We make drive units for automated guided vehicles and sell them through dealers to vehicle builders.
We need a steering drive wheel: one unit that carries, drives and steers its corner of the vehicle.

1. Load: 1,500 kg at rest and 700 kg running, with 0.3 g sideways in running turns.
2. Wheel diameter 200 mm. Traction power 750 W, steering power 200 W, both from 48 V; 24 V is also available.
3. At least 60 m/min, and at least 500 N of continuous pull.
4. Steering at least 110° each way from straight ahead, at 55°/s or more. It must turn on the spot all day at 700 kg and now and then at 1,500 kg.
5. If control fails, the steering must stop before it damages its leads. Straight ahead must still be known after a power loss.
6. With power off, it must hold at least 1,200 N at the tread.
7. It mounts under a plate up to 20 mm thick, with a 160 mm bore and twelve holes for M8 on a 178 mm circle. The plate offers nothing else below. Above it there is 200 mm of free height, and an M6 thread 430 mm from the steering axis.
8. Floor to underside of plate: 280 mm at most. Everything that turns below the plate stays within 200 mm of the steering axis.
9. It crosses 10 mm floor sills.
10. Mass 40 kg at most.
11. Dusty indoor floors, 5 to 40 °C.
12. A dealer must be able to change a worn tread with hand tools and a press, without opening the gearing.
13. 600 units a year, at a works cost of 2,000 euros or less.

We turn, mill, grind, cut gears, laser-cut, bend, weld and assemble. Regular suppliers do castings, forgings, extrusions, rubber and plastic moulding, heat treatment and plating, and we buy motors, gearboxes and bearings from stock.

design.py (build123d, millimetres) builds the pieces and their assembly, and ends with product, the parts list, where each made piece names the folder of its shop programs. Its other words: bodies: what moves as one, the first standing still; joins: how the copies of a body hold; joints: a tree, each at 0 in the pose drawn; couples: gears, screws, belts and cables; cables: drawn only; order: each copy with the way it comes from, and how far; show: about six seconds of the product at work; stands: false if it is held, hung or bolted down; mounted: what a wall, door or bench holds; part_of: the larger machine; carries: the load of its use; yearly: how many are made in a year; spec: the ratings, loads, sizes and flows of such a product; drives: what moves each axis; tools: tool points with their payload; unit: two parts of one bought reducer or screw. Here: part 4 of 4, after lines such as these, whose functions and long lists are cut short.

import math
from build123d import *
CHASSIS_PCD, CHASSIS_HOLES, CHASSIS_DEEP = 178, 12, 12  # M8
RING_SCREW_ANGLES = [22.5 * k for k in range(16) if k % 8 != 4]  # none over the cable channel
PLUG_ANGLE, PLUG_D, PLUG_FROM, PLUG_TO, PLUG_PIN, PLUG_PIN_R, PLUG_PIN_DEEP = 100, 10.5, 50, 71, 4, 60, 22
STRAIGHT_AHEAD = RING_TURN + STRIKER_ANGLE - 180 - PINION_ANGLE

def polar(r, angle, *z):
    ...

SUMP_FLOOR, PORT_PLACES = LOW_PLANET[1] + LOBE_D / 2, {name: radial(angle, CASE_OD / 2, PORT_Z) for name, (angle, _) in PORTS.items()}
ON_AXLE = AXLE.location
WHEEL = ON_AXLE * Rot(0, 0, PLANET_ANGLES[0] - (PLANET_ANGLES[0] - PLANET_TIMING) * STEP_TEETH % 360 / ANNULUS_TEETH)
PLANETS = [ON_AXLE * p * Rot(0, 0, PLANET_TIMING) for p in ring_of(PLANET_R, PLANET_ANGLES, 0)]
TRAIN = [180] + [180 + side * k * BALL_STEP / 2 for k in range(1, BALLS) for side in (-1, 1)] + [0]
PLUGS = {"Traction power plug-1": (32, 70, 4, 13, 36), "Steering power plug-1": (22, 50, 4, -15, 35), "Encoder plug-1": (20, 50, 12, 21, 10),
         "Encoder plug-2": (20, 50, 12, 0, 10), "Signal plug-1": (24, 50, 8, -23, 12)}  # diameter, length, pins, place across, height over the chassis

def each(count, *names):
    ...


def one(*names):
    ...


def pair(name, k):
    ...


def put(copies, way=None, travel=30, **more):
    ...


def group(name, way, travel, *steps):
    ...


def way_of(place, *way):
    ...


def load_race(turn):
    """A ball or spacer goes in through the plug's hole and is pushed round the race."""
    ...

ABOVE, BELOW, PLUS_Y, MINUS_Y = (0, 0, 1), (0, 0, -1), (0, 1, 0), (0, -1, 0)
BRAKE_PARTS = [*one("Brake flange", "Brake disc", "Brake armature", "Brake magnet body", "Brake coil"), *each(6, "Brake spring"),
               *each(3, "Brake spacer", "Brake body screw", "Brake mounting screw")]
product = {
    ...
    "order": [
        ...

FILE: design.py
        *group("wheel", PLUS_Y, 130, put(one("Hub")),
               *group("ring gear", PLUS_Y, 50, put(one("Ring gear")), put(one("Ring gear key"), way_of(WHEEL, 1, 0, 0), 10)),
               *group("tyred rim", MINUS_Y, 80, put(one("Rim")), put(one("Tyre"), in_place="poured")),
               put(pair("Wheel bearing", 1), MINUS_Y), put(pair("Wheel bearing", 2), PLUS_Y),
               *[put([f"{name}-{k}"], way) for k, way in ((1, MINUS_Y), (2, PLUS_Y)) for name in ("Seal holder", "Wheel seal")]),
        put(each(3, "Large thrust washer"), PLUS_Y, 90),
        *group("gear case", PLUS_Y, 90, put(one("Gear case")), put(each(3, "Large needle cup", "Large needle cage"), PLUS_Y),
               *[put([copy], way_of(ON_AXLE * place, 0, 0, 1), 12) for copy, place in zip((*each(2, "Oil plug"), "Breather-1"), PORT_PLACES.values())]),
        put(each(6, "Case screw"), PLUS_Y, 90),
        put(each(3, "Planet key"), path=[list(way_of(PLANETS[0], 4, 0, 0)), [0, 50, 0]]), put(each(3, "Planet wheel"), PLUS_Y, 50), put(each(3, "Planet circlip"), PLUS_Y, 40),

        *group("traction motor", PLUS_Y, 40, put(one("Motor flange")),
               *group("traction rotor", PLUS_Y, 40, put(one("Rotor shaft")), put(one("Traction rotor"), MINUS_Y, 70), put(pair("Drive end bearing", 1), MINUS_Y), put(pair("Motor bearing", 1), PLUS_Y)),
               *group("motor case", PLUS_Y, 110, put(one("Motor case")), put(one("Traction stator", "Traction windings", "Hall board"), MINUS_Y, 70),
                      put(each(3, "Terminal bush", "Terminal stud"), ABOVE), put(each(3, "Terminal nut"), ABOVE)),
               put(one("Wave washer"), PLUS_Y), *group("end cap", PLUS_Y, 40, put(one("End cap")), put(["Lead bush-2"], MINUS_Y, 12), put(["Lead bush-3"], PLUS_Y)),
               put(each(4, "Tie screw"), PLUS_Y, 120),
               put(one("Encoder disc", "Encoder board"), PLUS_Y), put([*one("Disc screw"), *each(2, "Encoder screw")], PLUS_Y), put(one("Lead bush"), ABOVE, 12),
               put(one("Encoder cover"), PLUS_Y), put(each(3, "Cover screw"), PLUS_Y), put([*one("Motor side seal", "O-ring"), *each(6, "Screw O-ring")], MINUS_Y)),
        put(each(6, "Flange screw"), PLUS_Y, 130),
        put(each(3, "Cable lug"), ABOVE, 15), put([*each(2, "Lug sleeve"), "Yellow lug sleeve-1"], MINUS_Y, 8),
        put(each(3, "Terminal washer"), ABOVE, 15), put(each(6, "Terminal nut")[3:], ABOVE, 15),

        put(["Brake circlip-2"], MINUS_Y), put(one("Shaft key"), (1, 0, 0), 10), put(one("Brake hub"), MINUS_Y), put(["Brake circlip-1"], MINUS_Y),
        put(BRAKE_PARTS, MINUS_Y, 40), put(one("Dust band"), MINUS_Y, 50),

        *group("slewing ring", ABOVE, 40, put(one("Inner ring")), put(each(2, "Ring seal"), ABOVE), put(one("Slewing gear"), ABOVE, 40), *[load_race(turn) for turn in TRAIN],
               put(one("Loading plug"), polar(-1, PLUG_ANGLE, 0)), put(one("Plug pin"), BELOW), put(one("Grease nipple"), ABOVE, 15),
               put(one("Striker"), BELOW), put(each(2, "Striker pin"), BELOW), put(each(2, "Striker screw"), ABOVE)),
        put(each(len(RING_SCREW_ANGLES), "Ring screw"), ABOVE, 50),
        *group("top plate", ABOVE, 20, put(one("Top plate")), put(one("Grommet"), ABOVE, 10)),
        put(each(6, "Plate screw"), ABOVE), put(one("Stand rod"), BELOW, 12), put(list(PLUGS), ABOVE), put([*each(2, "Cable tie"), *one("Bundle tie")], in_place="tied"),
        put(one("P-clip band", "P-clip liner"), ABOVE),
    ],
    "show": [
        {"move": {"steering": STRAIGHT_AHEAD}, "seconds": 1},
        {"move": {"traction": 540}, "seconds": 1.2, "steady": True},
        {"move": {"steering": STRAIGHT_AHEAD + 90, "traction": 900}, "seconds": 1.5},
        {"move": {"steering": STRAIGHT_AHEAD - 110, "traction": 180}, "seconds": 3.1},
        {"move": {"steering": 0, "traction": 0}, "seconds": 0.9},
    ],
    "spec": {"grams": 35000,
             "volts": 48, "watts": 950, "loads": [{"joint": "traction", "newton_metres": 62}, {"joint": "steering", "newton_metres": 180}],
             "mates": [["Slewing gear-1", f"PCD {CHASSIS_PCD}"]]},
}
